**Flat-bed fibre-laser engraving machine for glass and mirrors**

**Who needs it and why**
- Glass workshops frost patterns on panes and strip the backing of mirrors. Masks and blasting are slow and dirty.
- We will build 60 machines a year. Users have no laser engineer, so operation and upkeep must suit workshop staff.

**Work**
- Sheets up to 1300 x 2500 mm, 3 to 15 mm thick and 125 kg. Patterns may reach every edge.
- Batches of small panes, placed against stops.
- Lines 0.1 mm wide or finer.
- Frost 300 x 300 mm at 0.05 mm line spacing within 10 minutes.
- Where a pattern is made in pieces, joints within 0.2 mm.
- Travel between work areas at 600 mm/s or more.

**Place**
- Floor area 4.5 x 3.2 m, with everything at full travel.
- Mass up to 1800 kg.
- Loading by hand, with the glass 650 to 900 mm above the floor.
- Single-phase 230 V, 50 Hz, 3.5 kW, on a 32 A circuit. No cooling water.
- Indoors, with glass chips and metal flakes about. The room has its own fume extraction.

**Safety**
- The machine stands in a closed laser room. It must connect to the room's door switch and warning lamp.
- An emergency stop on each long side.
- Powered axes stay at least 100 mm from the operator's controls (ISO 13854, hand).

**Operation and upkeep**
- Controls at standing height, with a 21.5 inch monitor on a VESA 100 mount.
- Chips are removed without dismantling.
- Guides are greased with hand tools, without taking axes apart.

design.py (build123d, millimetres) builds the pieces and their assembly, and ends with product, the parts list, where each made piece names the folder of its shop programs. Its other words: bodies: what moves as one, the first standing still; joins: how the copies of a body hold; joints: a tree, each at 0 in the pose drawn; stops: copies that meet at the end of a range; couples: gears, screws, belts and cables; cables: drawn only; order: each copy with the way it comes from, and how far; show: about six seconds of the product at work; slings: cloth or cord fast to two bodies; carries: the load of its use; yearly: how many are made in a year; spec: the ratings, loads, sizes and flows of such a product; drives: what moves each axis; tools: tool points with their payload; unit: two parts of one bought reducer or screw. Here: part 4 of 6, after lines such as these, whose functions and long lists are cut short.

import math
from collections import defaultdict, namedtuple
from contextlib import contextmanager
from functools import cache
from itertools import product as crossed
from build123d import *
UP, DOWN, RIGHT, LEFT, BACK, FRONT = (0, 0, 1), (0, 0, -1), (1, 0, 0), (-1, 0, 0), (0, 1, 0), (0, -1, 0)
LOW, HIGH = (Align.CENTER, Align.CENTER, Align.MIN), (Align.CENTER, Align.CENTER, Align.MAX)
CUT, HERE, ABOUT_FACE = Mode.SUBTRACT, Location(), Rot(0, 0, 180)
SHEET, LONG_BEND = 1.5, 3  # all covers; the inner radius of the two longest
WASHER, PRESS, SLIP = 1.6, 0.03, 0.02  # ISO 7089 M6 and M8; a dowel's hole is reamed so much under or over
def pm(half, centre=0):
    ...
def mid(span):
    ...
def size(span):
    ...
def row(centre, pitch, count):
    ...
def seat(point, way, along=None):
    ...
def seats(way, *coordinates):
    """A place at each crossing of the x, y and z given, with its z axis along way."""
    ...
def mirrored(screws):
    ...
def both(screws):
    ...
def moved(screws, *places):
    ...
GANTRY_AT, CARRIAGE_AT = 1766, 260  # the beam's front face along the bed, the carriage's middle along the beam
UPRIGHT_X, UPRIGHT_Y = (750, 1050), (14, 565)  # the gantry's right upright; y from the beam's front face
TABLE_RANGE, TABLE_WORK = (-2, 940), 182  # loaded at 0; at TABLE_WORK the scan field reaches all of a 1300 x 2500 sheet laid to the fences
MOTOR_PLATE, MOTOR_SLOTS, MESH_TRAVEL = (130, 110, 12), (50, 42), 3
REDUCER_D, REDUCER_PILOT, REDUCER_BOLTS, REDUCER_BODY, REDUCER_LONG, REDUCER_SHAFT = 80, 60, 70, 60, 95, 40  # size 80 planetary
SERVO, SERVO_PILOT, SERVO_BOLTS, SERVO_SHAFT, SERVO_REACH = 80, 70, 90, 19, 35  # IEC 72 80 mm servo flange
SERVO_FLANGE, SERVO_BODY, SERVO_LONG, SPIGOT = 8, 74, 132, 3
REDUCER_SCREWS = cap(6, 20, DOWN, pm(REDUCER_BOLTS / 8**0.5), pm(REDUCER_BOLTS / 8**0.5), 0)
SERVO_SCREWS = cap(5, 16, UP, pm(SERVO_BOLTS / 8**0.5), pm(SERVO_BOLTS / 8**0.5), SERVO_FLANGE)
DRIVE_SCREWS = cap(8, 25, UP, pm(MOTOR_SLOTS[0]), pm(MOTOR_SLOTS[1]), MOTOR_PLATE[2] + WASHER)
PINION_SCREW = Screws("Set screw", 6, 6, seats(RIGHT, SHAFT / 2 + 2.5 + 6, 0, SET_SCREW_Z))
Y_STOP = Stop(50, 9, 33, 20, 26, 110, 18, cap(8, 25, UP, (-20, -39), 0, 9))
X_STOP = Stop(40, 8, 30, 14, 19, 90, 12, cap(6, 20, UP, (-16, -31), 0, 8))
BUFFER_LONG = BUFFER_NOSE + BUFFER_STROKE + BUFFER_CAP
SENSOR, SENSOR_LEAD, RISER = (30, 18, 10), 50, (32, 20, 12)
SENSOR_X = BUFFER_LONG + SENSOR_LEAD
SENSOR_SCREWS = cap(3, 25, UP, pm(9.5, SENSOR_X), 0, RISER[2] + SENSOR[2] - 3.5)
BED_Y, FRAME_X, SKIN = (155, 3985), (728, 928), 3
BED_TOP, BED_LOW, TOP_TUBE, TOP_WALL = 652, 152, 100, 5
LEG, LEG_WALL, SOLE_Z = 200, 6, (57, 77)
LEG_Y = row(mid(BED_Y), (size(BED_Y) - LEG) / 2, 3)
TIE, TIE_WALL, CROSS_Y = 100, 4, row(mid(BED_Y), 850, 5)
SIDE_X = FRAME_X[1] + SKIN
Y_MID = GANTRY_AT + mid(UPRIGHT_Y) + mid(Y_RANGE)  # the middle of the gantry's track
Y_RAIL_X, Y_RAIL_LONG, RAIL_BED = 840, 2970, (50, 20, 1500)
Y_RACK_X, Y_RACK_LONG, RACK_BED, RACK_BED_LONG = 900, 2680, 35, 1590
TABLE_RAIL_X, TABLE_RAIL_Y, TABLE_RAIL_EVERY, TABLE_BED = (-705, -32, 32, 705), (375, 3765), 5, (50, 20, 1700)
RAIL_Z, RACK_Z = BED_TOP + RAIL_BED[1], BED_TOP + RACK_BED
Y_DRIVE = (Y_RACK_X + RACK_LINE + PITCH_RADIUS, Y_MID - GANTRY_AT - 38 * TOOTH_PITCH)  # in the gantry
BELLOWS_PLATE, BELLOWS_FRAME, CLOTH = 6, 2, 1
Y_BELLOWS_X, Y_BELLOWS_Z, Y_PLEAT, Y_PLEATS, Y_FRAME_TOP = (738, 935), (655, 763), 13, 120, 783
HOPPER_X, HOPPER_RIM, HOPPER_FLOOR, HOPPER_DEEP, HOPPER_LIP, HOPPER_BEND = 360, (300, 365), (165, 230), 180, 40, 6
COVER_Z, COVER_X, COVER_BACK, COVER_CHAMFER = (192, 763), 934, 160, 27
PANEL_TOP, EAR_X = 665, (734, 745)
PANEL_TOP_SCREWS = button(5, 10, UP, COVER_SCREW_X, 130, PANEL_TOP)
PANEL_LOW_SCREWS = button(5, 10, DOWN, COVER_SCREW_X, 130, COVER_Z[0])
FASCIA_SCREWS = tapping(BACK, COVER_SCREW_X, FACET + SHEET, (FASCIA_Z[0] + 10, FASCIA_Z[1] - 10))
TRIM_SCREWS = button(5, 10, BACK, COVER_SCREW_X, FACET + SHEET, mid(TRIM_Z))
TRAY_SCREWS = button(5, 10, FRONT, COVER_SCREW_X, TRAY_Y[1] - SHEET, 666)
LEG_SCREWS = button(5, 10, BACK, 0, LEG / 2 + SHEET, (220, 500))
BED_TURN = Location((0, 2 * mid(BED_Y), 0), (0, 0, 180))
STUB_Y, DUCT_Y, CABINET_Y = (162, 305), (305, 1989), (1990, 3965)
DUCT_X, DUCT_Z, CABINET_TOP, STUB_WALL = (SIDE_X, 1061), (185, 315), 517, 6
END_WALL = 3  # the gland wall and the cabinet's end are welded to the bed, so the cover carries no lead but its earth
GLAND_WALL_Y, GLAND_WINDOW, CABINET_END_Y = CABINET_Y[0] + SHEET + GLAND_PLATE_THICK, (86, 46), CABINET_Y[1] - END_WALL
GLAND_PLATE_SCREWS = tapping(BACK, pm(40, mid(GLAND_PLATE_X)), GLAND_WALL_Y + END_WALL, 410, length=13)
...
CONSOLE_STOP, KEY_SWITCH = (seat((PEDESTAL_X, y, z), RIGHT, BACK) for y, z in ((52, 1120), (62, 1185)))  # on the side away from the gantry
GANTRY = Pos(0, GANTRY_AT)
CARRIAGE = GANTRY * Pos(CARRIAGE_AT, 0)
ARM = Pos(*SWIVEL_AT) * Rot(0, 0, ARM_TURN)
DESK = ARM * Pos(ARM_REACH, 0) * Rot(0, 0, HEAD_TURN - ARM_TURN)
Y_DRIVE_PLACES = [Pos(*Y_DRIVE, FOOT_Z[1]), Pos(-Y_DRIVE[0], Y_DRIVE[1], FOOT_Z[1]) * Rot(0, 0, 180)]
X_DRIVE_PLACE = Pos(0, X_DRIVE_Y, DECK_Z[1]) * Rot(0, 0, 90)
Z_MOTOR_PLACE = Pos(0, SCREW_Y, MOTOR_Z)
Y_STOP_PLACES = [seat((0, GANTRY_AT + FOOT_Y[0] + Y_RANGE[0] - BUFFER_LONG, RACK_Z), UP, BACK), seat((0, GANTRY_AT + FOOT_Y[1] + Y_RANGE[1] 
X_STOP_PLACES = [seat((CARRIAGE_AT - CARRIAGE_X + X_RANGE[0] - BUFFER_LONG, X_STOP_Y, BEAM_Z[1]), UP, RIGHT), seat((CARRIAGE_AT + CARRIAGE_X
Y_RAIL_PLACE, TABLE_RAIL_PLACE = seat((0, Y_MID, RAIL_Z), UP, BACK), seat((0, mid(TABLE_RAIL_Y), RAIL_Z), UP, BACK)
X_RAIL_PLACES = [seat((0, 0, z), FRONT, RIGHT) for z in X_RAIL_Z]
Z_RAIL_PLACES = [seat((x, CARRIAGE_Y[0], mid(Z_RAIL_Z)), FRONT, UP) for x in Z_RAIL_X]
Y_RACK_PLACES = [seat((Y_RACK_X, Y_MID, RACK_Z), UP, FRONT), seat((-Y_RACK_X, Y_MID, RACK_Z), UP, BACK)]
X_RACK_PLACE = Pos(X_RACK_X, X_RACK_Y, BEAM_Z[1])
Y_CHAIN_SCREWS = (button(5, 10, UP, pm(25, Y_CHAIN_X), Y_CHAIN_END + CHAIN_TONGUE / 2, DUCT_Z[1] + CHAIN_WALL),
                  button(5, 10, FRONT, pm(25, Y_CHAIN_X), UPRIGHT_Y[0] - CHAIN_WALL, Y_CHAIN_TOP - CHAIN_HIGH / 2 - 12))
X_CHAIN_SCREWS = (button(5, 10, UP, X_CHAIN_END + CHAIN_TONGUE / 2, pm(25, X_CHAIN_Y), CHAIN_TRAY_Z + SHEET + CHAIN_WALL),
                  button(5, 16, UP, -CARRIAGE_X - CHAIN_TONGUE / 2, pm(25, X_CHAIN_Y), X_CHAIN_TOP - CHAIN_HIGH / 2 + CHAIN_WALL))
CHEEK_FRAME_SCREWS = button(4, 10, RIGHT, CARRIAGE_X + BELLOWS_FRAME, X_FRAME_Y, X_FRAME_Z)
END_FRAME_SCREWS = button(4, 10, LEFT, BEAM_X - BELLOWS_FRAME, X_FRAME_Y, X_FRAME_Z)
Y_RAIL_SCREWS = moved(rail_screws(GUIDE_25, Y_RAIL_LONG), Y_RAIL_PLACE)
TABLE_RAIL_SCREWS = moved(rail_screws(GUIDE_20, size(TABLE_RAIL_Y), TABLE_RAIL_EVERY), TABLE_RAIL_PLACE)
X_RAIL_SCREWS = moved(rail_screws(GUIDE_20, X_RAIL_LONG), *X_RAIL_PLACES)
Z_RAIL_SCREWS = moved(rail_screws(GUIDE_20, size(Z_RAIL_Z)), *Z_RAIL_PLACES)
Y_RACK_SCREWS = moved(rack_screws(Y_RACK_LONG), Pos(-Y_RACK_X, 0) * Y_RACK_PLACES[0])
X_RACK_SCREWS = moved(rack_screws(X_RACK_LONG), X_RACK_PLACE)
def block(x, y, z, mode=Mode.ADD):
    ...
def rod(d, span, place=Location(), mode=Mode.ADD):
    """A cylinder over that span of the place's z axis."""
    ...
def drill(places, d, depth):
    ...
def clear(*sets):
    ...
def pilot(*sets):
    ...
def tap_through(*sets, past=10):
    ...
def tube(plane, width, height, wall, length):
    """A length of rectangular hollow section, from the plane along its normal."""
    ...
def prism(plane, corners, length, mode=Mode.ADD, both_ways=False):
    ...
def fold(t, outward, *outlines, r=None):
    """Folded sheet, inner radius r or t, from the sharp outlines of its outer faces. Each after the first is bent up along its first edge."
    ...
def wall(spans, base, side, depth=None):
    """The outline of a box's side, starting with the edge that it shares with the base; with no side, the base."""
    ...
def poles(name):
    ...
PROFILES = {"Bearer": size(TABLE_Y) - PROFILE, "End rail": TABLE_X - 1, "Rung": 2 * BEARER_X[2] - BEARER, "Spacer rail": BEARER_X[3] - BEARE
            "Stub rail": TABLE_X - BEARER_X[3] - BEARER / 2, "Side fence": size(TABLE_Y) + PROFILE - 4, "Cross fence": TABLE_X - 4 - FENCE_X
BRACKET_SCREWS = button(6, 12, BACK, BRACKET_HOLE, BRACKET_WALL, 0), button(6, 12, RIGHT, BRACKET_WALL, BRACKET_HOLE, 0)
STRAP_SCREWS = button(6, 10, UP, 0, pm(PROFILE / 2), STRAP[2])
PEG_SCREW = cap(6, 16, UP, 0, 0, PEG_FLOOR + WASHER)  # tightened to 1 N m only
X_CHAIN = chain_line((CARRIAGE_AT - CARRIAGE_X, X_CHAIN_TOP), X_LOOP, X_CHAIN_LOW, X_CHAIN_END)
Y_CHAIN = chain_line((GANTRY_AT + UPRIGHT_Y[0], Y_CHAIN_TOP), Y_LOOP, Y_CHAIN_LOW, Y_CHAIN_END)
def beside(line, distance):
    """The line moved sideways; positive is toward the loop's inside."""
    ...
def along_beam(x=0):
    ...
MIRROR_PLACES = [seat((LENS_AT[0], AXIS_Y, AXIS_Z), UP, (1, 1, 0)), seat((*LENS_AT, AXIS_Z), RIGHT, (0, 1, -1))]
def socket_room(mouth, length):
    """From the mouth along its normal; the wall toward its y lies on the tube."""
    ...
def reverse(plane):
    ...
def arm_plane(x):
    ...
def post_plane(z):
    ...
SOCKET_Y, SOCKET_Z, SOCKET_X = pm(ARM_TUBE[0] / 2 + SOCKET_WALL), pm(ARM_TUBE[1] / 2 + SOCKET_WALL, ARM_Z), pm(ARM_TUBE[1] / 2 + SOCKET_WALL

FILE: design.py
def make_arm_tube():
    with BuildPart() as part:
        tube(arm_plane(ARM_X[0]), *ARM_TUBE, ARM_WALL, size(ARM_X))
        tap_through(*ARM_TUBE_SCREWS, past=3)
    return part.part


def make_elbow():
    x, (x0, x1), (z0, z1), top = ARM_X[1] - SOCKET, SOCKET_X, SOCKET_Z, POST_Z[0] + SOCKET
    with BuildPart() as part:
        prism(Plane.XZ, [(x, z0), (x1 - 32, z0), (x1, z0 + 32), (x1, top), (x0, top), (x0, z1), (x, z1)], SOCKET_Y[1], both_ways=True)
        socket_room(arm_plane(x), SOCKET)
        socket_room(reverse(post_plane(top)), SOCKET)
        block((ARM_X[1], ARM_REACH + 12), pm(16), pm(22, ARM_Z), CUT)
        block(pm(22, ARM_REACH), pm(16), (ARM_Z, POST_Z[0]), CUT)
        clear(ARM_TUBE_SCREWS[1], POST_SCREWS[0])
    return part.part


def make_post():
    with BuildPart() as part:
        tube(post_plane(POST_Z[0]), *ARM_TUBE, ARM_WALL, size(POST_Z))
        tap_through(*POST_SCREWS, past=3)
    return part.part


DESK_ON_POST = ARM.inverse() * DESK


def make_post_head():
    with BuildPart() as part:
        block(SOCKET_X, SOCKET_Y, (POST_Z[1] - HEAD_SOCKET, POST_Z[1]))
        with Locations(DESK_ON_POST * Pos(0, 0, POST_Z[1])):
            Box(104, 104, DESK_Z - DESK_PLATE - POST_Z[1], align=LOW)
        socket_room(post_plane(POST_Z[1] - HEAD_SOCKET), HEAD_SOCKET)
        rod(DESK_BORE, (POST_Z[1], DESK_Z), DESK_ON_POST, CUT)
        clear(POST_SCREWS[1])
        tap_through(moved(DESK_SCREWS, DESK_ON_POST), past=1)
    return part.part


def make_desk_plate():
    with BuildPart() as part:
        block(DESK_PLATE_X, DESK_PLATE_Y, (DESK_Z - DESK_PLATE, DESK_Z))
        fillet(part.edges().filter_by(Axis.Z), 15)
        drill(seats(UP, 0, 0, DESK_Z), DESK_BORE, DESK_PLATE)
        clear(DESK_SCREWS)
    return part.part


def make_desk():
    (x0, x1), (y0, y1), x = DESK_X, DESK_Y, PEDESTAL_X + SHEET
    outline = [(x0, y0), (x1, y0), (x1, y1), (x, y1), (x, PEDESTAL_BACK + SHEET), (-x, PEDESTAL_BACK + SHEET), (-x, y1), (x0, y1)]
    with BuildPart() as part:
        fold(DESK_SHEET, DOWN, [(*p, DESK_Z) for p in outline], *[wall((DESK_X, DESK_Y, (DESK_Z, DESK_Z + DESK_RIM)), DOWN, side) for side in (FRONT, LEFT, RIGHT)])
        drill(seats(DOWN, 0, 0, DESK_Z), SWIVEL_BORE, DESK_SHEET)
        clear(DESK_SCREWS, PEDESTAL_SCREWS)
    return part.part


def make_pedestal():
    x, low, back = PEDESTAL_X, DESK_Z + DESK_SHEET, PEDESTAL_BACK
    sides = [[(s * x, *p) for p in ((back, PEDESTAL_TOP), (back, low), (PEDESTAL_TOE, low), PEDESTAL_KNEE, PEDESTAL_CROWN)] for s in (-1, 1)]
    feet = [[(s * x, -50, low), (s * x, back - 45, low), (s * (x - 24), back - 45, low), (s * (x - 24), -50, low)] for s in (-1, 1)]
    with BuildPart() as part:
        fold(SHEET, BACK, [(-x, back, low), (x, back, low), (x, back, PEDESTAL_TOP), (-x, back, PEDESTAL_TOP)], *sides, *feet)
        drill([CONSOLE_STOP, KEY_SWITCH], 22.3, SHEET)  # IEC 60947-5-1 D22
        clear(PEDESTAL_FACE_SCREWS)
        pilot(PEDESTAL_SCREWS)
    return part.part


def make_pedestal_face():
    x = PEDESTAL_X - SHEET
    across = lambda a, b: [(-x, *a), (x, *a), (x, *b), (-x, *b)]
    lips = [[(MONITOR_PLACE * Pos(s * x, up - MONITOR_RISE, z)).position for up, z in ((25, 0), (225, 0), (225, -20), (25, -20))] for s in (-1, 1)]
    with BuildPart() as part:
        fold(SHEET, MONITOR_PLACE.z_axis.direction, across(PEDESTAL_KNEE, PEDESTAL_CROWN), across(PEDESTAL_KNEE, (PEDESTAL_TOE, DESK_Z + DESK_SHEET + 1)),
             across(PEDESTAL_CROWN, (PEDESTAL_BACK - 2 * SHEET - 0.5, PEDESTAL_TOP)), *lips)
        drill([PEDESTAL_HOLE], SWIVEL_BORE, SHEET)
        clear(moved(VESA_SCREWS, MONITOR_PLACE))
        pilot(PEDESTAL_FACE_SCREWS)
    return part.part


def make_monitor():
    wide, high, deep = MONITOR
    with BuildPart() as part:
        with BuildSketch(Plane.XY.offset(deep / 2)):
            RectangleRounded(wide, high, 4)
        extrude(amount=deep / 2)
        block(pm(wide / 2 - 70), pm(high / 2 - 30), (0, deep / 2))
        block(pm(wide / 2 - BEZEL), pm(high / 2 - BEZEL), (deep - 5, deep), CUT)
        tap_through(VESA_SCREWS, past=1)
    return part.part


def make_screen():
    wide, high, deep = MONITOR
    with BuildPart() as part:
        block(pm(wide / 2 - BEZEL - 1.5), pm(high / 2 - BEZEL - 1.5), (deep - 5, deep - 3))
    return part.part


def make_keyboard():
    with BuildPart() as part:
        with BuildSketch():
            RectangleRounded(*KEYBOARD[:2], 5)
        extrude(amount=KEYBOARD[2])
        with Locations((0, 0, KEYBOARD[2])):
            with GridLocations(19, 19, 15, 5):
                Box(15, 15, 6, align=LOW)
    return part.part


def make_mouse():
    with BuildPart() as part:
        with BuildSketch():
            SlotOverall(MOUSE[1], MOUSE[0], rotation=90)
        extrude(amount=MOUSE[2])
        fillet(part.edges().group_by(Axis.Z)[-1], MOUSE[2] - 6)
    return part.part


@cache
def screw(kind, d, length):
    """The origin is the middle of the face that bears on the work."""
    with BuildPart() as part:
        rod(d, (-length, 0))
        chamfer(part.edges().sort_by(Axis.Z)[0], d * (0.4 if kind == "Tapping screw" else 0.1))
        top = {"Cap screw": d, "Button screw": 0.55 * d, "Tapping screw": 3.1, "Set screw": 0}[kind]
        if kind == "Cap screw":
            rod({3: 5.5, 4: 7, 5: 8.5, 6: 10, 8: 13, 16: DOG_HEAD}[d], (0, top))
        elif top:
            head = {4: 7.6, 4.2: 8, 5: 9.5, 6: 10.5}[d]
            with Locations((0, 0, 0)):
                Cone(head / 2, 0.45 * d + 0.3, top, align=LOW)
        with BuildSketch(Plane.XY.offset(top)):
            RegularPolygon(d * (0.4 if kind == "Cap screw" else 0.27), 6, major_radius=False)
        extrude(amount=-0.45 * d, mode=CUT)
    return part.part


# ================================================================ Build plan: every copy with its link, its place and its way in
PLACES, BODIES, JOINS, ORDER = defaultdict(list), defaultdict(list), [], []
LINKS, BENCHES = [("bed", Location())], [ORDER]
SIDES = (RIGHT, LEFT)
NIPPLES_OUT = (HERE, ABOUT_FACE)  # the two blocks on a rail turn their grease nipples away from each other, where the gun reaches them


def numbers(vector):
    return [round(v, 4) + 0.0 for v in vector]


def world(way):
    return numbers((LINKS[-1][1] * Pos(*way)).position - LINKS[-1][1].position)


@contextmanager
def link(body=None, place=HERE):
    """What follows moves with that body, and is placed from there."""
    LINKS.append((body or LINKS[-1][0], LINKS[-1][1] * place))
    yield
    LINKS.pop()


def new(name, *places):
    first = len(PLACES[name]) + 1
    PLACES[name] += [LINKS[-1][1] * place for place in places or [HERE]]
    copies = [f"{name}-{k}" for k in range(first, len(PLACES[name]) + 1)]
    BODIES[LINKS[-1][0]] += copies
    return copies

def put(copies, way=UP, travel=150, first=None):
    """One step; first is a short move that frees a catch on the way out."""
    how = {"path": [world(first), world([travel * v for v in way])]} if first else {"from": world(way), "travel": travel}
    BENCHES[-1].append({"put": copies, **(how if BENCHES[-1] else {})})
    return copies


@contextmanager
def aside(title, way=UP, travel=150, first=None):
    """What follows is built on a bench of its own, and goes in as one."""
    BENCHES.append([])
    yield
    steps, name = BENCHES.pop(), f"{title} {sum(map(len, PLACES.values()))}"
    BENCHES[-1].append({"group": name, "steps": steps})
    put(["@" + name], way, travel, first)


def screw_name(kind, d, length):
    return f"{kind} {'' if kind == 'Tapping screw' else 'M'}{d}x{length}"


def fasten(*sets, room=1, then=None):
    """A step for each direction; then is the way on, for screws that can't leave along their axis."""
    for screws in sets:
        by_way = defaultdict(list)
        for place in screws.seats:
            by_way[tuple(numbers(place.z_axis.direction))].append(place)
        for way, places in by_way.items():
            copies, out = new(screw_name(*screws[:3]), *places), screws.length + room
            put(copies, *((then, 60, [out * v for v in way]) if then else (way, out)))


def fasten_on_washers(screws):
    put(new(f"Washer M{screws.d}", *[s * Pos(0, 0, -WASHER) for s in screws.seats]), tuple(screws.seats[0].z_axis.direction), 20)
    fasten(screws)


def earth_nuts(place):
    """On a stud in bare sheet, the lug between two nuts."""
    for name, height in (("Earth nut", 0), ("Earth lug", NUT_M6), ("Earth washer", NUT_M6 + LUG), ("Earth nut", NUT_M6 + LUG + LOCK_WASHER)):
        put(new(name, place * Pos(0, 0, height)), tuple(place.z_axis.direction), 20)


def earth_stud(place, sheet):
    put(new("Earth stud", place * Pos(0, 0, -sheet) * Rot(180, 0, 0)), tuple(-place.z_axis.direction), 20)
    earth_nuts(place)


def under(screws, grip):
    """The places of nuts behind work of that thickness."""
    return [at * Pos(0, 0, -grip) * Rot(180, 0, 0) for at in screws.seats]


def earth_screw(place):
    """In a plate; the washer's teeth bite through the coat."""
    put(new("Earth washer", place), UP, 20)
    put(new("Earth lug", place * Pos(0, 0, LOCK_WASHER)), UP, 20)
    fasten(moved(EARTH_SCREW, place))


def join(how, copies, *others):
    JOINS.extend([copy, other, how] for copy in copies for other in others)


def flipped(z):
    """A flat plate of the right side, turned over for the left."""
    return Pos(0, 0, 2 * mid(z)) * Rot(0, 180, 0)


def turned(y):
    return Pos(0, 2 * mid(y)) * ABOUT_FACE


def along_x(*xs):
    return [Pos(x, 0) for x in xs]


def guide_blocks(number, *places):
    return new(f"Guide block {number}", *places) + new(f"Wiper {number}", *places)


def travel_stop(name, buffer, stop, place):
    face = seat((0, 0, stop.height), RIGHT)
    with link(place=place):
        put(new(name))
        fasten(stop.screws)
        copy, = put(new(buffer, face), RIGHT, stop.body)
        put(new(f"{buffer} nut", face), RIGHT, BUFFER_LONG)
        put(new("Sensor riser"), UP, 30)
        put(new("Limit sensor"), UP, 30)
        fasten(SENSOR_SCREWS)
    return copy


def stop_button(place):
    out = place.z_axis.direction
    put(new("Stop button ring", place), out, 10)
    put(new("Stop button", place) + new("Stop button head", place), out, 40)
    put(new("Stop button contacts", place), -out, 40)


def locked_hatch(name, place, lock, screws, latch="Lock", earth=None):
    """It comes off with two screws and a turn of the key; the lock is drawn shut and has no joint."""
    out = lock.z_axis.direction
    with aside("hatch", out, 40, first=tuple(lock.x_axis.direction * -16)):
        sheet = put(new(name, place))
        put(new(latch, lock), out, 20)
        put(new("Lock tongue", lock), -out, 20)
        if earth:
            join("press", put(new("Flush stud", earth * Pos(0, 0, -SHEET)), out, 20), *sheet)
            earth_nuts(earth)
    fasten(screws)


def servo(name, rotor_body, place):
    with link(place=place):
        case = new(f"{name} frame") + new(f"{name} cap")
        with link(rotor_body):
            return case + new(f"{name} rotor")


def drive_unit(axis, place, socket_turn):
    """Servo, reducer and pinion on a slotted plate that sets the mesh."""
    face, motor = Pos(0, 0, MOTOR_PLATE[2]), Pos(0, 0, MOTOR_PLATE[2] + REDUCER_LONG)
    with link(place=place):
        with aside("drive unit", UP, 300):
            put(new("Motor plate"))
            case = new("Reducer", face)
            with link(f"{axis} pinion"):
                output = new("Reducer output", face)
            with link(f"{axis} rotor"):
                hub = new("Reducer input", face)
            put(case + output + hub, UP, 60)
            fasten(REDUCER_SCREWS)
            with link(f"{axis} pinion"):
                put(new("Key"), RIGHT, 5)
                put(new("Pinion"), DOWN, 50)
                fasten(PINION_SCREW)
            *_, rotor = put(servo("Servo", f"{axis} rotor", motor * Rot(0, 0, socket_turn)), UP, 50)
            join("clamp", hub, rotor)
            fasten(moved(SERVO_SCREWS, motor))
        fasten_on_washers(DRIVE_SCREWS)


# ---------------------------------------------------------------- The welded bed and its feet
FEET = [Pos(x, y) for x in pm(mid(FRAME_X)) for y in LEG_Y]
BAYS = [mid(pair) for pair in zip(LEG_Y, LEG_Y[1:])]
BELLOWS_ENDS = [end * Pos(x, BED_Y[0] + BELLOWS_PLATE / 2) for end in (HERE, BED_TURN) for x in pm(mid(Y_BELLOWS_X))]
soles = put(new("Sole plate", *[at * Pos(0, 0, SOLE_Z[0]) for at in FEET]))
legs = put(new("Leg", *FEET))
side_tubes = put(new("Side tube", *[Pos(x, y, BED_LOW + TIE / 2) for x in pm(FRAME_X[1] - TIE / 2) for y in BAYS]), UP, 450)
ties = put(new("Cross member", *[Pos(0, y, BED_LOW + TIE / 2) for y in LEG_Y]), UP, 450)
top_tubes = put(new("Top tube", *[Pos(x, mid(BED_Y), BED_TOP - TOP_TUBE / 2) for x in pm(mid(FRAME_X))]))
cross_members = put(new("Cross member", *[Pos(0, y, BED_TOP - TIE / 2) for y in CROSS_Y]))
skins = put(new("Left skin"), LEFT) + put(new("Right skin"), RIGHT)
TRACKS = (turned((Y_MID, Y_MID)), HERE)
rail_beds = [put(new("Rail bed", track * Pos(Y_RAIL_X, 0))) + put(new("Rail bed", track * Pos(Y_RAIL_X, RAIL_BED[2]))) for track in TRACKS]
rack_beds = [put(new("Rack bed", track * Pos(Y_RACK_X, 0))) + put(new("Mirrored rack bed", track * Pos(Y_RACK_X, 0))) for track in TRACKS]
bellows_plates = put(new("Bellows plate", *BELLOWS_ENDS))
angles = put(new("Front angle", HERE, flipped((COVER_Z[0], PANEL_TOP))), FRONT)
for side, top_tube in enumerate(top_tubes):
    own = legs[3 * side:3 * side + 3]
    join("weld", [*own, *cross_members, skins[side], *rail_beds[side], *rack_beds[side], bellows_plates[side], bellows_plates[3 - side], angles[0]], top_tube)
    join("weld", [own[0]], angles[1])
    for k, leg in enumerate(own):
        join("weld", [soles[3 * side + k], ties[k], skins[side], *side_tubes[2 * side:2 * side + 2][max(k - 1, 0):k + 1]], leg)
front_beds, rear_beds = put(new("Table bed", *along_x(*TABLE_RAIL_X))), put(new("Table bed", *[at * BED_TURN for at in along_x(*TABLE_RAIL_X)]))
join("weld", front_beds, *cross_members[:3])
join("weld", rear_beds, *cross_members[2:])
join("weld", put(new("Index bar")), front_beds[-1])
DOG_Y = TABLE_Y[1] + PAD_PORT[1]
TABLE_STOPS = [seat((x, DOG_Y + at + end * (DOG_HEAD / 2 + TABLE_BUFFER[1]), 0), UP, (-end, 0, 0)) for x in pm(INDEX_X) for at, end in zip(TABLE_RANGE, (-1, 1))]
for k, stop in enumerate(put(new("Table stop", *TABLE_STOPS))):
    join("weld", [stop], rear_beds[-(k // 2)])
for bar, member in zip(put(new("Tray bar", HERE, BED_TURN)), cross_members[::4]):
    join("weld", [bar], member)
join("weld", put(new("Cover bar", *BAR_PLACES, *PANEL_BARS), RIGHT) + put(new("Stub") + new("Gland wall") + new("Cabinet end"), RIGHT), skins[1])
join("weld", put(new("Stub cap", Pos(mid(DUCT_X), STUB_Y[0] + STUB_WALL, mid(DUCT_Z))), FRONT), "Stub-1")
for top_tube, x in zip(top_tubes, pm(mid(FRAME_X) - SENSOR_DROP[0])):
    for way, z in ((UP, BED_TOP), (DOWN, BED_TOP - TOP_TUBE)):
        join("press", put(new("Tube grommet", seat((x, SENSOR_WAY[0], z), way)), way, 10), top_tube)
join("press", put(new("Panel grommet", seat((SIDE_X, *SENSOR_WAY[:2]), RIGHT)), RIGHT, 10), skins[1])
join("press", put(new("Swivel grommet", Pos(*SWIVEL_AT, DUCT_Z[0] + STUB_WALL)), BACK, 100, first=(0, 0, 8)), "Stub-1")
earth_stud(BED_EARTH, SKIN)
for at in FEET:
    with aside("foot", DOWN, 70):
        put(new("Foot", at) + new("Foot pad", at))
        put(new("Foot nut", at * Pos(0, 0, SOLE_Z[0] - 18)), UP, 90)
for y, members in zip(row(mid(BED_Y), CROSS_Y[1] - CROSS_Y[0], 4), zip(cross_members, cross_members[1:])):
    hoppers = put(new("Hopper", *[Pos(x, y, BED_TOP) for x in pm(HOPPER_X)]), UP, 250)
    join("rests", hoppers, *members)
    for hopper, plug in zip(hoppers, put(new("Hopper plug", *[Pos(x, y, BED_TOP - HOPPER_DEEP + SHEET) for x in pm(HOPPER_X)]), UP, 200)):
        join("rests", [plug], hopper)

# ---------------------------------------------------------------- Y guides, racks and stops; the table's rails
put(new("Y rail", *[at * Y_RAIL_PLACE for at in along_x(*pm(Y_RAIL_X))]))
put(new("Y rack", *Y_RACK_PLACES))
fasten(moved(Y_RAIL_SCREWS, *along_x(*pm(Y_RAIL_X))), moved(Y_RACK_SCREWS, *along_x(*pm(Y_RACK_X))))
Y_STOPS = [at * stop for at in along_x(*pm(Y_RACK_X)) for stop in Y_STOP_PLACES]
Y_BUFFERS = [travel_stop("Travel stop", "Buffer", Y_STOP, place) for place in Y_STOPS]
TABLE_BUFFERS = [put(new("Table buffer", stop * seat((0, 0, TABLE_BUFFER_Z), BACK)), tuple(stop.y_axis.direction), 20)[0] for stop in TABLE_STOPS]
PAD_ROWS = (TABLE_Y[0], *CROSS_ROWS, TABLE_Y[1])
for x in TABLE_RAIL_X:
    with aside("table rail"):
        put(new("Table rail", Pos(x, 0) * TABLE_RAIL_PLACE))
        with link("table"):
            put(guide_blocks(20, *[seat((x, y + PAD_BLOCK, RAIL_Z), UP, BACK) for y in PAD_ROWS]), FRONT, 2450)
fasten(moved(TABLE_RAIL_SCREWS, *along_x(*TABLE_RAIL_X)))

# ---------------------------------------------------------------- Gantry. From here to the slide, every metric screw is set with thread locker
with link("gantry", GANTRY):
    for y, way, facing in zip(Y_BLOCKS, (FRONT, BACK), NIPPLES_OUT):
        put(guide_blocks(25, *[seat((x, y, RAIL_Z), UP, BACK) * facing for x in pm(Y_RAIL_X)]), way, 1620)
    for way, hand in zip(SIDES, (lambda screws: screws, mirrored)):
        left = way == LEFT
        with aside("upright", UP, 100):
            foot = put(new("Left foot plate" if left else "Foot plate"))
            apron = turned((FOOT_Y[0], FOOT_Y[0] + BELLOWS_PLATE)) if left else HERE
            column = put(new("Column", seat((way[0] * COLUMN_AT[0], COLUMN_AT[1], FOOT_Z[1]), UP, way)))
            join("weld", column + put(new("Apron", apron, Pos(0, size(FOOT_Y) - BELLOWS_PLATE) * apron)), *foot)
            if not left:
                join("weld", put(new("Chain post")), *foot)
            head = put(new("Left head plate" if left else "Head plate"))
            join("weld", column, *head)
        fasten(hand(Y_BLOCK_SCREWS))
        join("press", put(new("Beam dowel", Pos(way[0] * BEAM_DOWEL[0], BEAM_DOWEL[1], HEAD_Z[0] + 1)), UP, 30), *head)
    put(new("Beam"))
    fasten(both(BEAM_SCREWS))
    for place in GANTRY_EARTHS:
        earth_screw(place)
    for way, hand, place in zip(SIDES, (lambda screws: screws, mirrored), Y_DRIVE_PLACES):
        left, side = way == LEFT, "Left" if way == LEFT else "Right"
        inward = (-way[0], 0, 0)
        drive_unit(f"Y {side.lower()}", place, 0 if left else 180)
        put(new(f"{side} pinion guard"), way)
        fasten(hand(GUARD_SCREWS))
        put(new(f"{side} upright cover"), inward, 320)
        put(new("Skirt", Pos(-left * (2 * UPRIGHT_X[0] - SHEET), 0)), UP, 100, first=(-5 * way[0], 0, 0))
        fasten(hand(INNER_LOW_SCREWS), hand(INNER_TOP_SCREWS))
        for name in ("Junction box", "Junction hood"):
            put(new(name, turned(JUNCTION_Y) if left else HERE), inward, 50)
        fasten(hand(JUNCTION_SCREWS))
        put(new(f"{side} outer panel"), way, 320)
        fasten(hand(OUTER_LOW_SCREWS), hand(OUTER_REAR_SCREWS))
        lock = HATCH_LOCK.position
        locked_hatch("Upright hatch", Pos(-left * (2 * UPRIGHT_X[1] + SHEET), 0), seat((way[0] * lock.X, lock.Y, lock.Z), way, FRONT), hand(HATCH_SCREWS))
    put(new("X rail", *X_RAIL_PLACES), FRONT)
    put(new("X rack", X_RACK_PLACE))
    fasten(X_RAIL_SCREWS, X_RACK_SCREWS)
    X_BUFFERS = [travel_stop("Carriage stop", "Carriage buffer", X_STOP, place) for place in X_STOP_PLACES]
    put(new("Laser shelf"), BACK)
    fasten(SHELF_SCREWS)
    put(new("Laser source"), UP, 250)
    fasten(LASER_SCREWS)
    put(new("Tray arm", *along_x(*TRAY_ARMS)), BACK)
    fasten(moved(ARM_SCREWS, *along_x(*TRAY_ARMS)))
    put(new("Chain tray"))
    fasten(moved(ARM_TRAY_SCREWS, *along_x(*TRAY_ARMS)))
    put(new("Frame nut", *under(moved(ARM_TRAY_SCREWS, *along_x(*TRAY_ARMS)), SHEET + SHELF_SHEET)), DOWN, 10)

# ---------------------------------------------------------------- Carriage and focus slide
ON_SCREW = lambda z=0: Pos(0, SCREW_Y, z)
with link("carriage", CARRIAGE):
    for x, way, travel, facing in zip(X_BLOCKS, (LEFT, RIGHT), (1100, 600), NIPPLES_OUT):
        put(guide_blocks(20, *[Pos(x, 0) * rail * facing for rail in X_RAIL_PLACES]), way, travel)
    with aside("carriage", FRONT, 300):
        put(new("Deck"))
        put(new("Cheek"))
        with aside("left cheek"):
            put(new("Cheek", Pos(-2 * CHEEK_X, 0)))
            put(new("Chain arm"), RIGHT, 80)
            fasten(CHAIN_ARM_SCREWS)
        fasten(both(CHEEK_LOW_SCREWS))
        put(new("Carriage plate"), FRONT)
        fasten(DECK_SCREWS, both(CHEEK_SCREWS))
    fasten(X_BLOCK_SCREWS)
    earth_screw(CARRIAGE_EARTH)
    put(new("Z rail", *Z_RAIL_PLACES), FRONT)
    fasten(Z_RAIL_SCREWS)
    with link("slide"):
        for z, facing in zip(Z_BLOCKS, NIPPLES_OUT):
            put(guide_blocks(20, *[Pos(0, 0, z - mid(Z_RAIL_Z)) * rail * facing for rail in Z_RAIL_PLACES]), UP, 320)
    with aside("ball screw", FRONT):
        with link("slide"):
            ball_nut = new("Ball nut", ON_SCREW())
        with link("Z screw"):
            put(new("Ball screw", ON_SCREW()) + ball_nut)
        with link("slide"):
            put(new("Nut block"), DOWN, 170)
            fasten(NUT_SCREWS)
        with aside("fixed bearing", UP, 80):
            put(new("Screw yoke"))
            for z in (YOKE_Z[0] + BEARING[2], YOKE_Z[0]):
                outer = new("Bearing outer ring", ON_SCREW(z))
                with link("Z screw"):
                    put(outer + new("Bearing inner ring", ON_SCREW(z)), DOWN, 30)
            put(new("Bearing cap"), DOWN)
            fasten(YOKE_CAP_SCREWS)
        with link("Z screw"):
            put(new("Bearing nut", ON_SCREW(YOKE_Z[0] + 2 * BEARING[2])), UP, 100)
    fasten(YOKE_SCREWS)
    with aside("motor flange"):
        flange = put(new("Motor flange"))
        join("press", put(new("Clocking pin", *[at * Pos(0, 0, -CLOCK_OUT) for at in FLANGE_PINS]), DOWN, 15), *flange)
    fasten(FLANGE_SCREWS)
    with link("Z screw"):
        put(new("Screw hub", ON_SCREW(COUPLING_Z[0])) + new("Spider", ON_SCREW(COUPLING_Z[0])) + new("Motor hub", ON_SCREW(COUPLING_Z[1]) * Rot(0, 0, 135) * Rot(180, 0, 0)), UP, 100)
    put(servo("Z servo", "Z screw", Z_MOTOR_PLACE), UP, 50)
    join("clamp", ["Screw hub-1"], "Ball screw-1")
    join("clamp", ["Motor hub-1"], "Z servo rotor-1")
    fasten(moved(SERVO_SCREWS, Z_MOTOR_PLACE))
    drive_unit("X", X_DRIVE_PLACE, -90)
    Z_SENSOR_PLACES = [Pos(0, 0, z) for z in Z_SENSOR_Z]
    put(new("Top stop", *along_x(*Z_RAIL_X)) + new("Low stop", *along_x(*LOW_STOP_X)) + new("Z sensor", *Z_SENSOR_PLACES), FRONT)
    fasten(moved(TOP_STOP_SCREWS, *along_x(*Z_RAIL_X)), moved(LOW_STOP_SCREWS, *along_x(*LOW_STOP_X)), moved(Z_SENSOR_SCREWS, *Z_SENSOR_PLACES))

with link("slide", CARRIAGE):
    with aside("slide plate", FRONT):
        put(new("Slide plate"))
        put(new("Sensor flag"), BACK)
        fasten(FLAG_SCREWS)
        join("press", put(new("Bench dowel", *[at * Pos(0, 0, -20) for at in BENCH_DOWELS]), FRONT, 30), "Slide plate-1")
    fasten(Z_BLOCK_SCREWS, NUT_BLOCK_SCREWS)
    with aside("optics", FRONT):
        put(new("Optical bench"))
        BARS = [Pos(0, 0, z) for z in BOX_BAR_Z]
        put(new("Box bar", *BARS), FRONT)
        put(new("Box back"), BACK)
        put(new("Hose gland"), FRONT)
        fasten(moved(BOX_BAR_SCREWS, *BARS), moved(BOX_BACK_SCREWS, *BARS), GLAND_SCREWS)
        for name, holders, way in (("Output head", HOLDER_X[:2], LEFT), ("Beam expander", HOLDER_X[2:3], RIGHT), ("Red pointer", HOLDER_X[3:], RIGHT)):
            with aside("holder", FRONT):
                put(new("Optics holder", *along_x(*holders)))
                put(new(name, along_beam(holders[0])), way)
                fasten(*[moved(screws, *along_x(*holders)) for screws in GRIP_SCREWS])
        with aside("scanner", FRONT):
            beam_tube = put(new("Beam tube", along_beam(TUBE_X[0])))
            for pin in CLOCK_PINS:
                join("press", put(new("Clocking pin", pin * Pos(0, 0, CLOCK_OUT - CLOCK_LONG)), tuple(pin.z_axis.direction), 15), *beam_tube)
            head = new("Scan head") + new("Scanner board") + new("Galvanometer", *MIRROR_PLACES)
            for k, place in enumerate(MIRROR_PLACES, 1):
                with link(f"mirror {k}"):
                    head += new("Scan mirror", place)
            put(head, RIGHT)
            fasten(SCAN_SCREWS, room=size(TUBE_X))
            put(new("Tube mount", Pos(MOUNT_X, 0)), LEFT)
            fasten(MOUNT_SCREWS)
        fasten(moved(HOLDER_SCREWS, *along_x(*HOLDER_X, MOUNT_X)))
        put(new("Stay post", Pos(*STAY_POST, SCAN_Z[1])))
        put(new("Head stay"))
        fasten(STAY_SCREWS, STAY_POST_SCREW)
    fasten(*BENCH_SCREWS)
    put(new("Field lens", Pos(*LENS_AT)) + new("Lens glass", Pos(*LENS_AT)), DOWN, 20)
    # The output head comes on its fibre: it is laid in the opened chain, passed through the cheek's slot and slid into its holders; the hose is a wrap that is wound on afterwards
    put(new("Hose gland cap"), FRONT)
    fasten(GLAND_CAP_SCREWS)
    with aside("optics box", FRONT):
        box = put(new("Optics box"))
        join("press", put(new("Panel grommet", BOX_OUTLET), RIGHT, 10), *box)
    fasten(*BOX_SCREWS)

# ---------------------------------------------------------------- The beam's ends, bellows and housing
with link("gantry", GANTRY):
    put(new("Beam end plate"), RIGHT)
    put(new("Beam end plate", Pos(-2 * BEAM_X - END_PLATE, 0)), LEFT)
    fasten(both(END_SCREWS))
    with link("carriage"):  # bellows and chains are fast to two links, and are listed with the one that moves
        put(new("Pleated bellows X left", Pos(-BEAM_X, 0)) + new("Pleated bellows X right", Pos(CARRIAGE_AT + CARRIAGE_X, 0)), UP, 450)
    fasten(both(END_FRAME_SCREWS))
    with aside("right end cap", RIGHT, 80):
        put(new("Right end cap"))
        BRUSH_PLACE = seat((CAP_X[1], *BRUSH_AT), RIGHT, BACK)
        clip = put(new("Brush clip", BRUSH_PLACE), RIGHT)
        fasten(CLIP_SCREWS)
        handle, *_ = put([copy for part in ("handle", "ferrule", "bristles") for copy in new(f"Brush {part}", BRUSH_PLACE)], RIGHT, 60)
        join("clamp", clip, handle)
    with aside("left end cap", LEFT, 80):
        put(new("Left end cap"))
        STOP_PLACE, LAMP_PLACES = seat((-CAP_X[1], *STOP_BUTTON), LEFT, BACK), [seat((-CAP_X[1], y, LAMPS[1]), LEFT, BACK) for y in LAMPS[0]]
        stop_button(STOP_PLACE)
        put(new("Start button", LAMP_PLACES[0]) + new("Reset button", LAMP_PLACES[1]), LEFT, 40)
        put(new("Lit button nut", *[at * Pos(0, 0, -SHEET - 4) for at in LAMP_PLACES]), RIGHT, 40)
    fasten(*map(both, CAP_SCREWS))
with link("carriage", CARRIAGE):
    fasten(both(CHEEK_FRAME_SCREWS))
    with aside("housing", UP, 350):
        join("weld", put(new("Left housing")), *put(new("Right housing"), RIGHT))
    fasten(*HOUSING_SCREWS)
    put(new("Housing face"))
    put(new("Chain box"), BACK, 200)
    fasten(FACE_SCREWS, FACE_TOP_SCREWS, CHAIN_BOX_SCREWS)
    locked_hatch("Housing hatch", HERE, SIDE_LOCK, SIDE_HATCH_SCREWS)

# ---------------------------------------------------------------- Table: a frame of profiles on pads
# It is pushed by hand from the loading place to the working place, and the index plunger holds it at each.
# Pegs and middle fence are set in the slots to suit a batch of small panes; they come off for a full sheet, which lies on the four bearers.
FENCE_Z = TABLE_Z + PROFILE
across = lambda x, y, z=TABLE_Z: seat((x, y, z), RIGHT, BACK)
lengthwise = lambda x, z=TABLE_Z: seat((x, mid(TABLE_Y), z), BACK, RIGHT)
FENCE_MID = FENCE_X + (PROFILE + PROFILES["Cross fence"]) / 2
SPACER_X, STUB_X = mid(BEARER_X[2:]), TABLE_X - PROFILES["Stub rail"] / 2
FRAME = ([("Bearer", lengthwise(x)) for x in BEARER_X] + [("Rung", across(0, y)) for y in CROSS_ROWS + RUNG_Y]
         + [(name, across(x, y)) for name, half in (("Spacer rail", SPACER_X), ("Stub rail", STUB_X)) for x in pm(half) for y in CROSS_ROWS]
         + [("End rail", across(x, y)) for x in pm(TABLE_X - PROFILES["End rail"] / 2) for y in TABLE_Y])
FENCES = [("Side fence", lengthwise(FENCE_X, FENCE_Z) * Pos(0, 0, 2))] + [("Cross fence", across(FENCE_MID, y, FENCE_Z)) for y in (TABLE_Y[0], FENCE_Y)]


def corner(point, a, b):
    """A bracket in the inside corner at that point, its legs along a and b."""
    return seat(point, Vector(a).cross(Vector(b)), a)


HALF, EDGES = PROFILE / 2, [(x + s * BEARER / 2, (s, 0, 0)) for x in BEARER_X for s in (-1, 1)]
FRAME_BRACKETS = ([corner((x, y + s * HALF, TABLE_Z), way, (0, s, 0)) for x, way in (EDGES[1], EDGES[2], EDGES[5], EDGES[6]) for y, s in zip(TABLE_Y, (1, -1))]
                  + [corner((x, y + HALF, TABLE_Z), way, BACK) for x, way in EDGES for y in CROSS_ROWS]
                  + [corner((x, y + HALF, TABLE_Z), way, BACK) for x, way in EDGES[3:5] for y in RUNG_Y])
FENCE_BRACKETS = ([corner((FENCE_X - HALF, y, TABLE_Z + HALF), LEFT, UP) for y in TABLE_Y + CROSS_ROWS]
                  + [corner((x, FENCE_Y + HALF, TABLE_Z + HALF), BACK, UP) for x in BEARER_X[::3]])
STRAPS = [seat((x, TABLE_Y[0] - HALF, TABLE_Z + HALF), FRONT, RIGHT) for x in STRAP_X]
PEG_PLACES = [Pos(x, y, TABLE_Z + HALF) for x, y in PEGS]
PADS = [(Pos(x, y, PAD_Z + PAD_THICK / 2), x in TABLE_RAIL_X[::2]) for x in TABLE_RAIL_X for y in PAD_ROWS]  # and whether it is turned over


def on_pads(screws, pads=PADS):
    return screws._replace(seats=[at * s for at, over in pads for s in (mirrored(screws) if over else screws).seats])


SLOT_SCREWS = [(moved(screws, *FRAME_BRACKETS, *FENCE_BRACKETS), BRACKET_WALL) for screws in BRACKET_SCREWS] + [
    (moved(STRAP_SCREWS, *STRAPS), STRAP[2]), (moved(PEG_SCREW, *PEG_PLACES), PEG_SCREW.seats[0].position.Z), (on_pads(PAD_SLOT_SCREWS), PAD_THICK + WASHER)]
SLOT_FACES = [s * Pos(0, 0, -grip) for screws, grip in SLOT_SCREWS for s in screws.seats]


def profile_with_nuts(name, place):
    """A nut is slid in for each screw that meets this profile."""
    way, halves = place.z_axis.direction, ((BEARER if name == "Bearer" else PROFILE) / 2, HALF, PROFILES[name] / 2)
    inside = lambda face: all(abs(v) < half for v, half in zip((place.inverse() * face * Pos(0, 0, -1)).position, halves))
    nuts = [seat(face.position, face.z_axis.direction, way) for face in SLOT_FACES if inside(face)]
    with aside(name.lower(), UP, 60):
        copy = put(new(name, place))
        put(new("Slot nut", *nuts), tuple(way), PROFILES[name])
    return copy


INDEX_PLACE = Pos(INDEX_X, INDEX_Y, PAD_Z + PAD_THICK)

with link("table"):
    with aside("table", UP, 60):
        for member in FRAME:
            profile_with_nuts(*member)
        put(new("Corner bracket", *FRAME_BRACKETS), UP, 40)
        fasten(*[moved(screws, *FRAME_BRACKETS) for screws in BRACKET_SCREWS], room=20, then=UP)
        put(new("Table pad", *[at * Rot(0, 180 * over, 0) for at, over in PADS]), DOWN, 40)
        fasten_on_washers(on_pads(PAD_SLOT_SCREWS))
        fasten(on_pads(TABLE_DOG, [PADS[len(PAD_ROWS) - 1], PADS[-1]]))
    fasten(on_pads(PAD_BLOCK_SCREWS), room=45)
    plunger = new("Index plunger", INDEX_PLACE)
    with link("index pin"):
        put(plunger + new("Index pin", INDEX_PLACE), UP, 60)
    for (name, place), end in zip(FENCES, (-1, 1, 1)):
        fence, mouth = profile_with_nuts(name, place), place * Rot(90 - 90 * end, 0, 0) * Pos(0, 0, PROFILES[name] / 2)
        join("press", put(new("Profile cap", mouth), tuple(mouth.z_axis.direction), 9), *fence)
    put(new("Corner bracket", *FENCE_BRACKETS) + new("Strap", *STRAPS) + new("Peg", *PEG_PLACES), UP, 60)
    fasten(*[moved(screws, *FENCE_BRACKETS) for screws in BRACKET_SCREWS], room=16)
    fasten(moved(STRAP_SCREWS, *STRAPS))
    fasten_on_washers(moved(PEG_SCREW, *PEG_PLACES))

# ---------------------------------------------------------------- Track bellows, trays and the front
put(new("End tray", HERE, BED_TURN))
fasten(moved(TRAY_SCREWS, HERE, BED_TURN))
for name, end in zip(("front", "front", "rear", "rear"), BELLOWS_ENDS):
    with aside("track bellows", UP, 5):
        with link("gantry"):
            put(new(f"Pleated bellows Y {name}", end * Pos(0, BELLOWS_PLATE / 2) * ABOUT_FACE))
        put(new("Frame nut", *under(moved(BELLOWS_PLATE_SCREWS, end), BELLOWS_PLATE + BELLOWS_FRAME)), DOWN, 120)
fasten(moved(BELLOWS_PLATE_SCREWS, *BELLOWS_ENDS))
with link("gantry", GANTRY):
    fasten(*map(both, APRON_SCREWS))
put(new("Rear panel"), BACK)
fasten(both(moved(LEG_SCREWS, FEET[-1])))
with aside("front", FRONT, 200):
    panel = put(new("Front panel"))
    for side, way in zip(("Right", "Left"), SIDES):
        cover = put(new(f"{side} corner cover"), way)
        join("weld", cover + put(new(f"{side} corner lid")), *panel)
        join("weld", cover, f"{side} corner lid-1")
    put(new("Fascia") + new("Trim bar"), FRONT)
    fasten(FASCIA_SCREWS, TRIM_SCREWS)
fasten(PANEL_TOP_SCREWS, PANEL_LOW_SCREWS)

# ---------------------------------------------------------------- Electrics, duct and chains
with aside("electrics", RIGHT):
    panel = put(new("Mounting panel"))
    join("press", put(new("Standoff", *[BOARD_PLACE * s * Pos(0, 0, -BOARD[2] - BOARD_STAND - PANEL_SHEET) for s in BOARD_SCREWS.seats]), LEFT, 20), *panel)
    put([copy for name, (ys, z, *_) in UNITS.items() for copy in new(name, *[seat((PANEL_X, y, z), RIGHT, BACK) for y in ys])] + new("Interface board", BOARD_PLACE), RIGHT)
    fasten(*UNIT_SCREWS.values(), moved(BOARD_SCREWS, BOARD_PLACE))
    join("press", put(new("Panel grommet", seat((PANEL_X, *SENSOR_WAY[:2]), RIGHT)), RIGHT, 10), *panel)
    earth_stud(PANEL_EARTH, PANEL_SHEET)
fasten(PANEL_SCREWS)
put(new("Fan", seat((FAN_AT[0], CABINET_END_Y, FAN_AT[1]), FRONT, RIGHT)), RIGHT)
fasten(FAN_SCREWS)
put(new("Mains gland", INLET) + new("Door socket", DOOR_SOCKET) + new("Main switch", MAIN_SWITCH) + new("Main switch knob", MAIN_SWITCH), BACK, 20)
put(new("Mains gland nut", INLET * Pos(0, 0, -END_WALL - 5)) + new("Door socket nut", DOOR_SOCKET * Pos(0, 0, -END_WALL - 3)) + new("Main switch contacts", MAIN_SWITCH), FRONT, 15)
put(new("Cable gland plate"), FRONT, 20)
fasten(GLAND_PLATE_SCREWS)
with aside("cabinet", RIGHT):
    cover = put(new("Cabinet"))
    join("glue", put(new("Filter mat", Pos(*AIR_INLET, DUCT_Z[0] + SHEET)), LEFT), *cover)
    earth_stud(COVER_EARTH, SHEET)
with aside("duct", RIGHT):
    duct = put(new("Duct"))
    join("press", put(new("Clinch nut", *under(Y_CHAIN_SCREWS[0], CHAIN_WALL + SHEET)), DOWN, 10), *duct)
fasten(*CABINET_SCREWS, *DUCT_SCREWS)
locked_hatch("Cabinet hatch", HERE, DOOR_LOCK, DOOR_SCREWS, "Flush latch", HATCH_EARTH)
X_CHAIN_PLACE, Y_CHAIN_PLACE = Pos(0, X_CHAIN_Y) * Location(Plane.XZ), Pos(Y_CHAIN_X, 0) * Location(Plane.YZ)


def energy_chain(axis, place, body, way):
    with link(body):
        put(new(f"Energy chain {axis}", place) + new(f"Energy chain {axis} pivots", place), way, 200)


energy_chain("Y", Y_CHAIN_PLACE, "gantry", RIGHT)
fasten(Y_CHAIN_SCREWS[0])
with link("gantry", GANTRY):
    fasten(Y_CHAIN_SCREWS[1])
    energy_chain("X", X_CHAIN_PLACE, "carriage", UP)
    fasten(X_CHAIN_SCREWS[0])
    put(new("Chain nut", *under(X_CHAIN_SCREWS[0], CHAIN_WALL + SHEET)), DOWN, 15)
    put(new("Cable outlet"))
    fasten(OUTLET_SCREWS)
with link("carriage", CARRIAGE):
    fasten(X_CHAIN_SCREWS[1], room=CHAIN_HIGH)
    put(new("Chain nut", *under(X_CHAIN_SCREWS[1], CHAIN_WALL + CHAIN_ARM)), DOWN, 15)

# ---------------------------------------------------------------- Console
swivel_base = new("Swivel base", Pos(*SWIVEL_AT))
with link("console", ARM):
    put(swivel_base + new("Swivel"), DOWN, 30)
fasten(moved(SWIVEL_SCREWS, Pos(*SWIVEL_AT)))
with link("console", ARM):
    put(new("Arm tube"), RIGHT, 70)
    put(new("Elbow"), RIGHT, 70)
    put(new("Post"), UP, 70)
    put(new("Post head"), UP, 70)
    fasten(*ARM_TUBE_SCREWS, *POST_SCREWS)
with link("console", DESK):
    with aside("desk"):
        desk = put(new("Desk"))
        join("weld", put(new("Desk plate"), DOWN), *desk)
    fasten(DESK_SCREWS)
    join("press", put(new("Swivel grommet", Pos(0, 0, DESK_Z + DESK_SHEET)), UP, 10), *desk)
    with aside("pedestal"):
        put(new("Pedestal"))
        stop_button(CONSOLE_STOP)
        put(new("Key switch", KEY_SWITCH), RIGHT, 40)
        put(new("Key switch contacts", KEY_SWITCH), LEFT, 40)
    fasten(PEDESTAL_SCREWS)
    with aside("monitor", FRONT, 200):
        face = put(new("Pedestal face"))
        join("press", put(new("Swivel grommet", PEDESTAL_HOLE), tuple(PEDESTAL_HOLE.z_axis.direction), 10), *face)
        put(new("Monitor", MONITOR_PLACE) + new("Screen", MONITOR_PLACE), FRONT)
        fasten(moved(VESA_SCREWS, MONITOR_PLACE))
    fasten(PEDESTAL_FACE_SCREWS)
    join("rests", put(new("Keyboard", Pos(*KEYBOARD_AT, DESK_Z + DESK_SHEET)) + new("Mouse", Pos(*MOUSE_AT, DESK_Z + DESK_SHEET)), UP, 30), *desk)

FRAMES = {"bed": HERE, "gantry": GANTRY, "carriage": CARRIAGE, "slide": CARRIAGE, "console": DESK}
WIREWAY = DUCT_X[1] - 12


def run(body, *points, place=None):
    """Points on one link; a point may be given with the way that the cable takes there."""
    frame = place or FRAMES[body]
    pairs = [p if len(p) == 2 else (p, None) for p in points]
    return [(body, (frame * Pos(*p)).position, way and (frame * Pos(*way)).position - frame.position) for p, way in pairs]


def back_along(points):
    return [(body, p, way and -way) for body, p, way in points[::-1]]


def cable(d, *runs, finish="black rubber"):
    points = [p for r in runs for p in r]
    legs = [(b[1] - a[1]).normalized() for a, b in zip(points, points[1:])]
    ways = [(way or u + v).normalized() for (_, _, way), u, v in zip(points, legs[:1] + legs, legs + legs[-1:])]
    return {"d": d, "finish": finish, "through": [[body, numbers(p), numbers(way)] for (body, p, _), way in zip(points, ways)]}


def terminal(name, pole, k=0):
    ys, z, _, high, deep, _ = UNITS[name]
    return PANEL_X + deep - 10, ys[k] + poles(name)[pole], z + high / 2 - 8


def board_terminal(name):
    x, y = BOARD_TERMINALS[name]
    return tuple((BOARD_PLACE * Pos(x, y + math.copysign(3.5, y), BOARD[2] + 3)).position)


def lug(place, height=NUT_M6):
    return tuple((place * Pos(19, 0, height + 5)).position)


def out_of(point, way, d, x=WIREWAY):
    """From a terminal out to the wireway under the cabinet's skin, and on along way."""
    radius = min(4 * d, x - point[0])
    return run("bed", (point, RIGHT), *[((x - radius, *point[1:]), RIGHT)] * (x - radius > point[0] + 2), (tuple(Vector(x, *point[1:]) + Vector(way) * radius), way))


def jumper(start, end, d=4, **words):
    way = tuple(Vector(0, end[1] - start[1], end[2] - start[2]).normalized())
    return cable(d, out_of(start, way, d), back_along(out_of(end, tuple(-Vector(way)), d)), **words)


def in_chain(line, fixed, moving, point):
    """From the fixed end to the moving end."""
    points = [point(p) for p in line[::-1]]
    points = points[:1] + points[2:-2] + points[-1:]
    return run(fixed, *points[:len(points) // 2], place=FRAMES[fixed]) + run(moving, *points[len(points) // 2:], place=FRAMES[fixed])


def to_gantry(name, start, *onward, **words):
    """A cable from the cabinet, through the gland plate and the Y chain."""
    lane, layer, d = Y_LANES[name]
    x, z = Y_CHAIN_X + LANE * lane, Y_CHAIN_LOW + LANE * layer
    way_out = run("bed", *[((WIREWAY - 4, PANEL_Y[0] + 45, z + LANE * (lane + 1)), FRONT)] * (start[1] > DRIVER_Y[0]), ((x, CABINET_Y[0] + 20, z), FRONT), ((x, CABINET_Y[0] - 10, z), FRONT))
    return cable(d, out_of(start, FRONT, d, WIREWAY - 4), way_out, in_chain(beside(Y_CHAIN, LANE * layer), "bed", "gantry", lambda p: (x, p.X, p.Y)), *onward, **words)


def behind_beam(k):
    """The y and z of one of seven places in the tray arms' holes."""
    return ARM_HOLE[0] + LANE * (k > 0) * math.cos(k * math.pi / 3), ARM_HOLE[1] + LANE * (k > 0) * math.sin(k * math.pi / 3)


def up_the_upright(name, k):
    (lane, layer, _), (y, z) = Y_LANES[name], behind_beam(k)
    x = min(Y_CHAIN_X + LANE * lane, BEAM_X - 14)
    return run("gantry", ((Y_CHAIN_X + LANE * lane, 90, Y_CHAIN_TOP - LANE * layer), BACK), ((x, y, 1000), UP), ((x, y, z - 80), UP), ((x - 80, y, z), LEFT))


def to_carriage(lane, k=None):
    y, x = X_CHAIN_Y + LANE * lane, mid(OUTLET_X)
    lead = run("gantry", ((TRAY_ARMS[2] - 5, *behind_beam(k)), LEFT), ((x + 5, y - 55, 1200), (-0.4, 1, 0.4))) if k is not None else []
    return lead + run("gantry", ((x, y, X_CHAIN_LOW - 42), UP), ((x - 42, y, X_CHAIN_LOW), LEFT)) + in_chain(X_CHAIN, "gantry", "carriage", lambda p: (p.X, y, p.Y))


def to_hose(lane):
    return run("carriage", ((-50, X_CHAIN_Y + LANE * lane - 40, 1590), (0.3, -1, -0.2)), ((-70, 150, 1530), (0, -1, -1)), ((-70, HOSE_HOLE[0], 1420), DOWN))


def junction(side, k):
    """Out of a junction box into its upright."""
    return run("gantry", ((side * (JUNCTION_X[0] + 3), mid(JUNCTION_Y) + 6 * (k % 3 - 1), mid(JUNCTION_Z) + 6 * (k // 3 - 1)), (side, 0, 0)),
               ((side * (UPRIGHT_X[0] + 10), mid(JUNCTION_Y) + 6 * (k % 3 - 1), mid(JUNCTION_Z) + 6 * (k // 3 - 1)), (side, 0, 0)))


def junction_up(side, k):
    return junction(side, k) + run("gantry", ((side * (800 + 8 * k), ARM_HOLE[0] + 10, 1030), UP))


def sensor_tail(stop):
    return (stop * Pos(SENSOR_X - SENSOR[0] / 2, 0, RISER[2] + 4)).position


def y_sensor_lead(stop, k):
    """Down beside the rack's bed, round the rail's end, and through the top tube."""
    tail, side, away = sensor_tail(stop), math.copysign(1, stop.position.X), -stop.x_axis.direction.Y
    x, (y, z, _), track, end = side * (mid(FRAME_X) - SENSOR_DROP[0]), SENSOR_WAY, side * (Y_RAIL_X - 62 + 5 * k), Y_MID + away * RAIL_BED[2]
    return cable(3, run("bed", (tuple(tail), (0, away, 0)), ((side * (Y_RACK_X - 14), tail.Y + away * 16, tail.Z - 3), (-side, away / 2, -0.4)),
                        ((side * (Y_RACK_X - 27), end - away * 8, BED_TOP + 20), (0, away, -0.4)), ((side * Y_RAIL_X, end + away * 20, BED_TOP + 15), (-side, 0, 0)),
                        ((track, end - away * 30, BED_TOP + 15), (0, -away, 0)), ((track, y + away * 40, BED_TOP + 15), (0, -away, 0)),
                        ((x, y, BED_TOP + 2), DOWN), ((x, y, BED_TOP - TOP_TUBE - 10), DOWN), *[((x - side * 60, y, z), RIGHT)] * (side < 0),
                        ((FRAME_X[1] - 20, y, z), RIGHT), ((PANEL_X + 20, y, z), RIGHT), ((PANEL_X + 45, y + 25, z + 15), BACK), (board_terminal(f"Y sensor {k + 1}"), LEFT)))


SOCKET_OUT, SOCKET_Z_UP = SERVO / 2 + 10, MOTOR_PLATE[2] + REDUCER_LONG + SERVO_BODY + 24
Y_SOCKET, X_SOCKET = (Y_DRIVE[1] - SOCKET_OUT, FOOT_Z[1] + SOCKET_Z_UP), (0, X_DRIVE_Y + SOCKET_OUT, DECK_Z[1] + SOCKET_Z_UP)
HOSE = (run("carriage", ((-CARRIAGE_X, *HOSE_HOLE), LEFT), ((-265, -45, 1340), (-0.3, -1, -0.3)))
        + run("slide", ((-370, -175, 1286), (-1, -0.35, -0.15)), ((HOSE_LOOP_X, AXIS_Y, AXIS_Z + 2 * HOSE_LOOP), LEFT), ((HOSE_LOOP_X - HOSE_LOOP, AXIS_Y, AXIS_Z + HOSE_LOOP), DOWN),
              (tuple(HOSE_GLAND.position), tuple(HOSE_GLAND.z_axis.direction))))
over_optics = lambda y, z: run("slide", ((HOSE_LOOP_X - 20, y, AXIS_Z + 20), (1, 0, 0.5)), ((HOLDER_X[0] - 10, y, z), RIGHT))
FIBRE_Y, FIBRE_RISE, FIBRE_X = X_CHAIN_Y - LANE, (X_CHAIN_LOW - mid(LASER_Z)) / 2, FIBRE_BEND - CARRIAGE_X
FIBRE = (run("gantry", ((LASER_X[0], FIBRE_Y, mid(LASER_Z)), LEFT), ((X_CHAIN_END + 2 * FIBRE_RISE, FIBRE_Y, mid(LASER_Z)), LEFT), ((X_CHAIN_END + FIBRE_RISE, FIBRE_Y, X_CHAIN_LOW - FIBRE_RISE), UP),
             ((X_CHAIN_END, FIBRE_Y, X_CHAIN_LOW), LEFT))
         + in_chain(X_CHAIN, "gantry", "carriage", lambda p: (p.X, FIBRE_Y, p.Y))[1:-1]
         + run("carriage", ((-CARRIAGE_X, FIBRE_Y, X_CHAIN_TOP), RIGHT), ((FIBRE_X, FIBRE_Y - FIBRE_BEND, X_CHAIN_TOP), FRONT), ((FIBRE_X, HOSE_HOLE[0] + FIBRE_BEND, X_CHAIN_TOP), FRONT),
               ((FIBRE_X, HOSE_HOLE[0], X_CHAIN_TOP - FIBRE_BEND), DOWN), ((FIBRE_X, HOSE_HOLE[0], HOSE_HOLE[1] + FIBRE_BEND), DOWN))
         + HOSE + run("slide", ((HOSE_LOOP_X, AXIS_Y, AXIS_Z), RIGHT), ((HOLDER_X[0] - 40, AXIS_Y, AXIS_Z), RIGHT)))
CONSOLE_WAY = (run("bed", ((1020, CABINET_Y[0] + 40, 250), FRONT), ((SWIVEL_AT[0], STUB_Y[1], 250), FRONT), ((*SWIVEL_AT, DUCT_Z[0]), DOWN))
               + run("console", ((0, 0, ARM_Z + 32), DOWN), ((32, 0, ARM_Z), RIGHT), ((ARM_REACH - 36, 0, ARM_Z), RIGHT), ((ARM_REACH, 0, ARM_Z + 36), UP), ((ARM_REACH, 0, DESK_Z + 10), UP), place=ARM))
on_pedestal = lambda *points: run("console", *points, place=DESK * PEDESTAL_HOLE)
LIVE, EARTH_WIRE = {"finish": "brown plastic"}, {"finish": "green plastic"}
GANTRY_LUGS, CARRIAGE_LUG = [lug(at, LOCK_WASHER) for at in GANTRY_EARTHS], lug(CARRIAGE_EARTH, LOCK_WASHER)
CONTROLLER, in_lane = "Motion and marking controller", lambda name, y: (Y_CHAIN_X + LANE * Y_LANES[name][0], y, Y_CHAIN_TOP - LANE * Y_LANES[name][1])
